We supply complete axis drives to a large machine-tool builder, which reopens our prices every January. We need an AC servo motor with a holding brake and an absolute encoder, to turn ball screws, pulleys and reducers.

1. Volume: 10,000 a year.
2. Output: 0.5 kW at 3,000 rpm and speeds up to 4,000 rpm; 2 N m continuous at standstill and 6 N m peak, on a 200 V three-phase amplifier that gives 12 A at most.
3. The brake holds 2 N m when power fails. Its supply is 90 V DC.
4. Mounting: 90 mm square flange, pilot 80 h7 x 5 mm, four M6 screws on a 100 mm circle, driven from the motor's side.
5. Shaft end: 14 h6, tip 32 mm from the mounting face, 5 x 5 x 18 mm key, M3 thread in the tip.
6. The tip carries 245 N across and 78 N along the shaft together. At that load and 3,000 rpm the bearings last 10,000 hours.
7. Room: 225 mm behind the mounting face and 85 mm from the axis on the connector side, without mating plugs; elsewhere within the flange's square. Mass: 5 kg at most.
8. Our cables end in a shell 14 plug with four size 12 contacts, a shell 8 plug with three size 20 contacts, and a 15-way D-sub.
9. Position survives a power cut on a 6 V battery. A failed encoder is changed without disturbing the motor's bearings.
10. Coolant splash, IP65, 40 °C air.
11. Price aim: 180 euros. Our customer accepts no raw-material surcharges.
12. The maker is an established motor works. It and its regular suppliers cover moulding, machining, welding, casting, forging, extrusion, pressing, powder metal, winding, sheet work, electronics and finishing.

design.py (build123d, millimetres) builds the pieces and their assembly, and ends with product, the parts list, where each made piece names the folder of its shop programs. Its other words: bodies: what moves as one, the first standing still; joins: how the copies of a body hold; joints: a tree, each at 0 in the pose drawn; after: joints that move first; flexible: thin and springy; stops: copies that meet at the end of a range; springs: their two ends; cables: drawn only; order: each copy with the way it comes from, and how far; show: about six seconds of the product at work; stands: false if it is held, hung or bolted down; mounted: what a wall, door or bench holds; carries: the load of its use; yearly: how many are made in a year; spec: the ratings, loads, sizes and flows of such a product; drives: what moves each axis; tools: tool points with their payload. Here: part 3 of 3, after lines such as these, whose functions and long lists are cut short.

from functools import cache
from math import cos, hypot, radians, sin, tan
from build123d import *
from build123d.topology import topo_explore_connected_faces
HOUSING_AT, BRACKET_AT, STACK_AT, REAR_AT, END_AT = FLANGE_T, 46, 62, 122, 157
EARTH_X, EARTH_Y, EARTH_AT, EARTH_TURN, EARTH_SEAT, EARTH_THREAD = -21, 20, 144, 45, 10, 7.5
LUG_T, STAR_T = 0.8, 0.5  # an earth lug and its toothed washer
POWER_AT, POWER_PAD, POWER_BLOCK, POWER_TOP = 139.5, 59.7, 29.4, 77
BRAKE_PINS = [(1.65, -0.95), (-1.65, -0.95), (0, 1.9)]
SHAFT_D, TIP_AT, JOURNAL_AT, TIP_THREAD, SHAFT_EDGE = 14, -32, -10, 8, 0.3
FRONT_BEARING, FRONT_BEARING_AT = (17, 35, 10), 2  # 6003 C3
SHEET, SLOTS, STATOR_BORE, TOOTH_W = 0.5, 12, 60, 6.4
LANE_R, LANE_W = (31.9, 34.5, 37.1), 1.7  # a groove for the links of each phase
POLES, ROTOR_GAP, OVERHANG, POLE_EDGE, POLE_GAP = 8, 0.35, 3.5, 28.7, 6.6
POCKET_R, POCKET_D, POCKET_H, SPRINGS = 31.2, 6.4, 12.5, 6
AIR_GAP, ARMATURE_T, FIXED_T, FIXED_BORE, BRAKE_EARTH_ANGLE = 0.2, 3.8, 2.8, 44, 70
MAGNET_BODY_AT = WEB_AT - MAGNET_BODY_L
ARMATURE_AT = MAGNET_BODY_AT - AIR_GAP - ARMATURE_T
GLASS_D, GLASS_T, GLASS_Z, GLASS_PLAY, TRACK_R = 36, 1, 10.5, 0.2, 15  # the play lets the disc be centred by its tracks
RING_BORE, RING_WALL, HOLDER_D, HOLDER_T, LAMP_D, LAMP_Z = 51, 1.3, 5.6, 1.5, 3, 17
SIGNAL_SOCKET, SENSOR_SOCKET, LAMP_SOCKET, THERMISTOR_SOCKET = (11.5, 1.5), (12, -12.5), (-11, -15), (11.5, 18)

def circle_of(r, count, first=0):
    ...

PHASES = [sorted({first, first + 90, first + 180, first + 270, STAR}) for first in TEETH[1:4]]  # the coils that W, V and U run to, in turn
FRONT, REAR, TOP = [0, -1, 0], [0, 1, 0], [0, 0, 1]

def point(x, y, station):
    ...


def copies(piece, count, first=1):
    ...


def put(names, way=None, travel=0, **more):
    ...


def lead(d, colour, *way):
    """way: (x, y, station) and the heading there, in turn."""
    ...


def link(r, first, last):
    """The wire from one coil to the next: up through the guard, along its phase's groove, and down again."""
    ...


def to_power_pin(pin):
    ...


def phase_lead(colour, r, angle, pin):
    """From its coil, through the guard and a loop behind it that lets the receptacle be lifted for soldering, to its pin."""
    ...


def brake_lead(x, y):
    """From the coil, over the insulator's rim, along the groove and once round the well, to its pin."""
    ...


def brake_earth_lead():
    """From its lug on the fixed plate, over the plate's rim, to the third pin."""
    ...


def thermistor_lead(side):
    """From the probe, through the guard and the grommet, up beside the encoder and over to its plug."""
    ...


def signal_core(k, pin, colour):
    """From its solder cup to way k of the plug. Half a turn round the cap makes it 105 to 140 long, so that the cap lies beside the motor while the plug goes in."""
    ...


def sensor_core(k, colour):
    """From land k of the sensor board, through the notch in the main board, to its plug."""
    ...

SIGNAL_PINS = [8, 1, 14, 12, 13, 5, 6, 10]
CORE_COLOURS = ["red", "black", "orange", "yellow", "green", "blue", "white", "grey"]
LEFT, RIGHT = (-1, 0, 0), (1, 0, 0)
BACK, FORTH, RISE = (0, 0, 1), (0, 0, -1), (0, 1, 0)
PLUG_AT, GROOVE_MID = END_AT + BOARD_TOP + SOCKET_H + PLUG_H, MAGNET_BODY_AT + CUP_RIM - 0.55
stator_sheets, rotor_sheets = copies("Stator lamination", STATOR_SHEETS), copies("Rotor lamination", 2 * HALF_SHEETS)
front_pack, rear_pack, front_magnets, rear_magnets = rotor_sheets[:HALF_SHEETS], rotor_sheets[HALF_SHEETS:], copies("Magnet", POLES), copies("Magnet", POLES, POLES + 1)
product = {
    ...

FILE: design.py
    "bodies": {
        "frame": ["Flange-1"],
        # The brake disc also floats on its hub, and the coupler slides in its slots
        "rotor": ["Shaft-1", "Key-1", "Hub key-1", "Circlip-1", "Front bearing inner-1", "Rear bearing inner-1", *copies("End plate", 2), *rotor_sheets, "Middle disc-1", *front_magnets, *rear_magnets,
                  *copies("Rotor rod", POLES), "Brake hub-1", "Brake disc-1", *copies("Brake lining", 2), "Coupler-1", "Encoder shaft-1", "E-clip-1", "Code disc-1",
                  *copies("Encoder bearing inner", 2)],
        "armature": ["Armature-1"],
    },
    # Screws in metal go in with medium thread lock, all but the earth screws
    "joins": [
        # The die's half-shears lock the sheets into packs; stator and rotor are then each impregnated whole
        *[[a, b, "press"] for stack in (stator_sheets, front_pack, rear_pack) for a, b in zip(stack, stack[1:])],
        ["Front bracket-1", stator_sheets[0], "glue"], ["Rear bracket-1", stator_sheets[-1], "glue"],  # liquid gasket; the tie bolts carry the load
        ["Coil former-1", stator_sheets[0], "glue"], ["Coil former-2", stator_sheets[-1], "glue"], ["Lead guard-1", "Coil former-2", "glue"],
        ["Thermistor-1", "Stator coil-1", "glue"], ["Thermistor-1", "Stator coil-2", "glue"], ["Grommet-1", "Rear bracket-1", "press"],
        *[[coil, f"Coil former-{k}", "tie"] for coil in copies("Stator coil", SLOTS) for k in (1, 2)],
        *[[a, b, "glue"] for a, b in zip(copies("Slot liner", SLOTS), copies("Stator coil", SLOTS))],
        *[[a, b, "glue"] for a, b in zip(copies("Slot wedge", SLOTS), copies("Slot liner", SLOTS))],
        *[[dowel, bracket, "press"] for dowel, bracket in zip(copies("Dowel", 4), ["Front bracket-1"] * 2 + ["Rear bracket-1"] * 2)],
        # The core's way to earth: from sheet to sheet by the half-shears, and by the spring pins, which bite the bare edges of ten sheets, to each bracket
        *[[dowel, sheet, "press"] for dowel, sheet in zip(copies("Dowel", 4), [stator_sheets[0]] * 2 + [stator_sheets[-1]] * 2)],
        *[[plate, other, "press"] for plate in copies("End plate", 2) for other in ("Shaft-1", *copies("Rotor rod", POLES))],  # shrunk on hot
        [rotor_sheets[0], "End plate-1", "glue"], [rotor_sheets[-1], "End plate-2", "glue"],
        [front_pack[-1], "Middle disc-1", "glue"], [rear_pack[0], "Middle disc-1", "glue"],
        *[[magnet, "End plate-1", "glue"] for magnet in front_magnets], *[[magnet, "Middle disc-1", "glue"] for magnet in rear_magnets],
        ["Hub key-1", "Shaft-1", "press"], ["Brake hub-1", "Shaft-1", "press"],
        ["Key-1", "Shaft-1", "press"], ["Front bearing inner-1", "Shaft-1", "press"], ["Rear bearing inner-1", "Shaft-1", "press"],
        ["Front bearing outer-1", "Flange-1", "press"], ["Shaft seal-1", "Flange-1", "press"],  # the seal is drawn as fitted, without its oversize
        ["Coil insulator-1", "Magnet body-1", "glue"], ["Coil potting-1", "Coil insulator-1", "glue"], ["Coil potting-1", "Brake coil-1", "glue"],
        *[[lining, "Brake disc-1", "glue"] for lining in copies("Brake lining", 2)],  # ground to thickness as one after bonding, not faced singly
        *[[ring, "Encoder housing-1", "glue"] for ring in copies("Encoder bearing outer", 2)],
        *[[ring, "Encoder shaft-1", "glue"] for ring in copies("Encoder bearing inner", 2)],
        ["Code disc-1", "Encoder shaft-1", "glue"], ["Lamp-1", "Dust ring-1", "glue"], ["Dust ring-1", "Encoder housing-1", "glue"],
        *[[socket, "Main board-1", "solder"] for socket in ("Socket-1", "Socket-2", "Lamp socket-1", "Thermistor socket-1")],
    ],
    "joints": [
        {"name": "shaft", "type": "hinge", "on": "frame", "moves": "rotor", "at": point(0, 0, FRONT_BEARING_AT), "axis": FRONT, "after": {"brake": AIR_GAP}},
        # The brake coil pulls the armature back against the springs, which apply it without power
        {"name": "brake", "type": "slide", "on": "frame", "moves": "armature", "at": point(0, 0, ARMATURE_AT), "axis": REAR, "range": [0, AIR_GAP]},
    ],
    "stops": [
        {"joint": "brake", "at": 0, "between": ["Armature-1", "Brake lining-2"]},
        {"joint": "brake", "at": AIR_GAP, "between": ["Armature-1", "Magnet body-1"]},
    ],
    "springs": [{"copy": name, "from": ["frame", point(*xy, MAGNET_BODY_AT + POCKET_H)], "to": ["armature", point(*xy, MAGNET_BODY_AT - AIR_GAP)]}
                for name, xy in zip(copies("Brake spring", SPRINGS), circle_of(POCKET_R, SPRINGS))],
    # Rails, all from the cabinet:
    #   200 V amplifier, 3.4 A (12 A peak), fused there -> power receptacle A, B, C -> 0.75 mm2 leads U red, V white, W black -> four coils a phase, in star; D -> earth screw
    #   rectifier, 90 V DC, 0.33 A, cut by the stop circuit -> brake receptacle -> 0.25 mm2 leads -> brake coil; third pin -> earth screw on the fixed plate
    #   amplifier, 5 V, 0.1 A, and battery, 6 V -> D-sub 8 and 1, 14 and 10 -> main board J1, with data on 12/13 and request on 5/6
    #   main board, 3.3 V, pulsed on the battery -> J2 -> sensor board, 10 mA; J3 -> lamp, 20 mA, red from way 1 to the anode; J4 -> thermistor in the winding, 0.3 mA
    # The encoder reports the winding's heat and a low battery with each position; the amplifier trips at 140 C, and limits a jam by its own current-time curve
    "cables": [
        *[phase_lead(colour, r, coils[0], pin) for colour, r, coils, pin in zip(("black", "white", "red"), LANE_R, PHASES, (2, 1, 0))],
        # The earth leads are green and yellow
        lead(1.55, "green", (EARTH_X + 9 * sin(radians(EARTH_TURN)), EARTH_Y + 9 * cos(radians(EARTH_TURN)), EARTH_AT - STAR_T - 1.5), (1, 1, 0), (-7, 28.5, EARTH_AT), (0.8, -0.3, 0.5),
             (2, 26.5, POWER_AT + 11), RIGHT, (7.5, 31.5, POWER_AT + 10), (0, 1, -0.3), *to_power_pin(3)),
        *[link(r, first, last) for r, coils in zip(LANE_R, PHASES) for first, last in zip(coils, coils[1:])],
        *[brake_lead(x, y) for x, y in BRAKE_PINS[:2]], brake_earth_lead(), thermistor_lead(1), thermistor_lead(-1),
        *[signal_core(k, pin, colour) for k, (pin, colour) in enumerate(zip(SIGNAL_PINS, CORE_COLOURS))],
        *[sensor_core(k, colour) for k, colour in enumerate(CORE_COLOURS)],
        *[lead(0.6, colour, (1.25 * side, -TRACK_R, END_AT + LAMP_Z + 5), BACK, (-5, -TRACK_R + side * 0.6, PLUG_AT + 2.5 + side * 0.4), (-1, 0, 0),
               (LAMP_SOCKET[0] - side / 2, LAMP_SOCKET[1], PLUG_AT), FORTH) for side, colour in ((1, "black"), (-1, "red"))],
    ],
    "drives": [
        # All hot: 2 N m at 3.4 A, for 135 V at 3,000 rpm and 175 V at 4,000; at 12 A, 6.4 N m (6.1 at the worst angle) up to 2,900 rpm, where the amplifier's 200 V end
        {"joint": "shaft", "by": ["Stator coil-1", "Magnet-1"], "rated": 2, "peak": 6, "speed": 24000, "brake": True},
    ],
    "tools": [{"on": "Shaft-1", "at": point(0, 0, TIP_AT), "payload_kg": 25}],  # the radial load that the tip may carry
    "order": [
        # The die stacks each core as it blanks it, and gauges the height to 0.25 by adding or dropping a sheet
        *[{"group": name, "steps": [put(sheets[0]), *[put(sheet, REAR, 3) for sheet in sheets[1:]]]}
          for name, sheets in (("stator core", stator_sheets), ("front pack", front_pack), ("rear pack", rear_pack))],
        {"group": "rear bracket", "steps": [
            put("Rear bracket-1"), put(copies("Dowel", 2, 3), FRONT, 10), put("Earth washer-1", FRONT, 30), put("Earth lug-1", FRONT, 30), put("Earth washer-2", FRONT, 30),
            put("Earth screw-1", FRONT, 35), put("Wave washer-1", FRONT, 25), put("Creep ring-1", FRONT, 20)]},
        {"group": "front bracket", "steps": [put("Front bracket-1"), put(copies("Dowel", 2), REAR, 10)]},
        # The rods are pressed in flush. Before its bearing goes on, the rotor is impregnated, magnetised, and balanced to G2.5 with putty in both end plates
        {"group": "rotor", "steps": [
            put("Shaft-1"), put("Hub key-1", TOP, 10), put("End plate-1", REAR, 93), put(copies("Rotor rod", POLES), REAR, 93), put("@front pack", REAR, 88), put(front_magnets, REAR, 88),
            put("Middle disc-1", REAR, 54), put("@rear pack", REAR, 54), put(rear_magnets, REAR, 54), put("End plate-2", REAR, 30),
            put(["Rear bearing inner-1", "Rear bearing outer-1"], REAR, 20)]},
        {"group": "brake disc", "steps": [put("Brake disc-1"), put("Brake lining-1", FRONT, 5), put("Brake lining-2", REAR, 5)]},
        {"group": "brake magnet", "steps": [put("Magnet body-1"), put("Coil insulator-1", FRONT, 20), put("Brake coil-1", FRONT, 20), put("Coil potting-1", in_place="poured")]},
        {"group": "brake housing", "steps": [
            put("Brake housing-1"), put("@brake magnet", FRONT, 45), put(copies("Brake screw", 3), REAR, 20), put("O-ring-2", REAR, 10)]},
        {"group": "flange", "steps": [
            put("Flange-1"), put(["Front bearing outer-1", "Front bearing inner-1"], REAR, 15), put("Bearing keeper-1", REAR, 5), put(copies("Keeper screw", 3), REAR, 12), put("O-ring-1", REAR, 10)]},
        # The rotor stands on its tail on the press's anvil, which takes the force of hub and front bearing; a ledge of the nest holds the housing on centre.
        # The brake is built round its hub: the disc goes on after it, free and in view. A sleeve through the flange's throat pushes the bearing by its inner ring
        {"group": "drive end", "steps": [
            put("@rotor"), put("@brake housing", FRONT, 90), put(copies("Brake spring", SPRINGS), FRONT, 35), put(copies("Brake sleeve", 3), FRONT, 25), put("Armature-1", FRONT, 60),
            put("Brake hub-1", FRONT, 60), put("@brake disc", FRONT, 60), put("Fixed plate-1", FRONT, 55), put(copies("Post screw", 3), FRONT, 30),
            put("Brake gasket-1", TOP, 5), put(["Brake receptacle-1", *copies("Brake contact", 3)], TOP, 15), put(copies("Brake receptacle screw", 4), TOP, 20),
            put("Brake earth washer-1", FRONT, 15), put("Brake earth lug-1", FRONT, 15), put("Brake earth screw-1", FRONT, 20),
            put("@flange", FRONT, 50), put("Circlip-1", FRONT, 40), put("@front bracket", REAR, 103), put(copies("Flange screw", 4), FRONT, 60),
            put("Shaft seal-1", FRONT, 35), put("Key-1", TOP, 10)]},
        {"group": "main board", "steps": [put("Main board-1"), put(["Socket-1", "Socket-2", "Lamp socket-1", "Thermistor socket-1"], REAR, 5)]},
        # Turning in its own bearings, the disc is centred by its tracks to 0.003 before its cement cures. Last, the encoder's zero is written with its slot held square
        # to the housing. So any encoder suits any motor, each way round: a quarter turn is one pair of poles
        {"group": "encoder", "steps": [
            put("Encoder housing-1"), put(["Encoder bearing outer-1", "Encoder bearing inner-1"], FRONT, 15), put("Bearing spacer-1", FRONT, 15),
            put(["Encoder bearing outer-2", "Encoder bearing inner-2"], FRONT, 15),
            put("Sensor board-1", REAR, 15), put(copies("Board screw", 2), REAR, 15), put("Encoder shaft-1", REAR, 28), put("E-clip-1", [1, 0, 0], 35),
            put("Code disc-1", REAR, 10), put("Dust ring-1", REAR, 18), put("Lamp-1", REAR, 10), put("@main board", REAR, 12), put(copies("Board screw", 3, 3), REAR, 12),
            put(["Plug-2", "Lamp plug-1"], REAR, 8)]},
        {"group": "cap", "steps": [put("Cap-1"), put("Signal gasket-1", REAR, 5), put("Signal receptacle-1", REAR, 12), put(copies("Jack screw", 2), REAR, 16)]},
        put("@stator core"), put(copies("Slot liner", SLOTS), REAR, 66), put("Coil former-1", FRONT, 10), put("Coil former-2", REAR, 10),
        put(copies("Stator coil", SLOTS), in_place="wound"), put(copies("Slot wedge", SLOTS), REAR, 74), put("Thermistor-1", REAR, 20), put("Lead guard-1", REAR, 10),
        # A guide through the rear bracket holds the rotor on centre against its magnets until the rear bearing has entered
        put("@rear bracket", REAR, 20), put("Grommet-1", REAR, 8), put("@drive end", FRONT, 108), put(copies("Tie bolt seal", 4), REAR, 10), put(copies("Tie bolt", 4), REAR, 110),
        put("Power gasket-1", TOP, 5), put(["Power receptacle-1", *copies("Power contact", 4)], TOP, 15), put(copies("Power receptacle screw", 4), TOP, 20),
        put("Coupler-1", REAR, 20), put("@encoder", REAR, 15), put(copies("Encoder screw", 4), REAR, 25), put("Thermistor plug-1", REAR, 8),
        # Plug-1 hangs on the cap's lead, and goes in while the cap lies beside the motor
        put("Cap gasket-1", REAR, 28), put("Plug-1", REAR, 8), put("@cap", REAR, 28), put(copies("Cap screw", 4), REAR, 50),
    ],
    "show": [
        {"move": {"brake": AIR_GAP}, "seconds": 0.4},
        {"move": {"shaft": 720}, "seconds": 2.2},
        {"move": {"shaft": 630}, "seconds": 0.7},
        {"move": {"shaft": 540}, "seconds": 0.7},
        {"move": {"shaft": 0}, "seconds": 1.6},
        {"move": {"brake": 0}, "seconds": 0.4},
    ],
    "stands": False,
    "mounted": ["Flange-1"],
    "carries": [{"on": ["Shaft-1"], "newtons": 245}],
    "spec": {
        "grams": 4800, "volts": 200, "watts": 500, "ip": 65, "mates": [["Flange-1", "PCD 100"]],
        "loads": [{"on": "Shaft-1", "newtons": 245, "way": [0, 0, -1], "at": point(0, 0, TIP_AT)}, {"on": "Shaft-1", "newtons": 78, "way": REAR, "at": point(0, 0, TIP_AT)},
                  {"joint": "shaft", "newton_metres": 6}],
    },
}
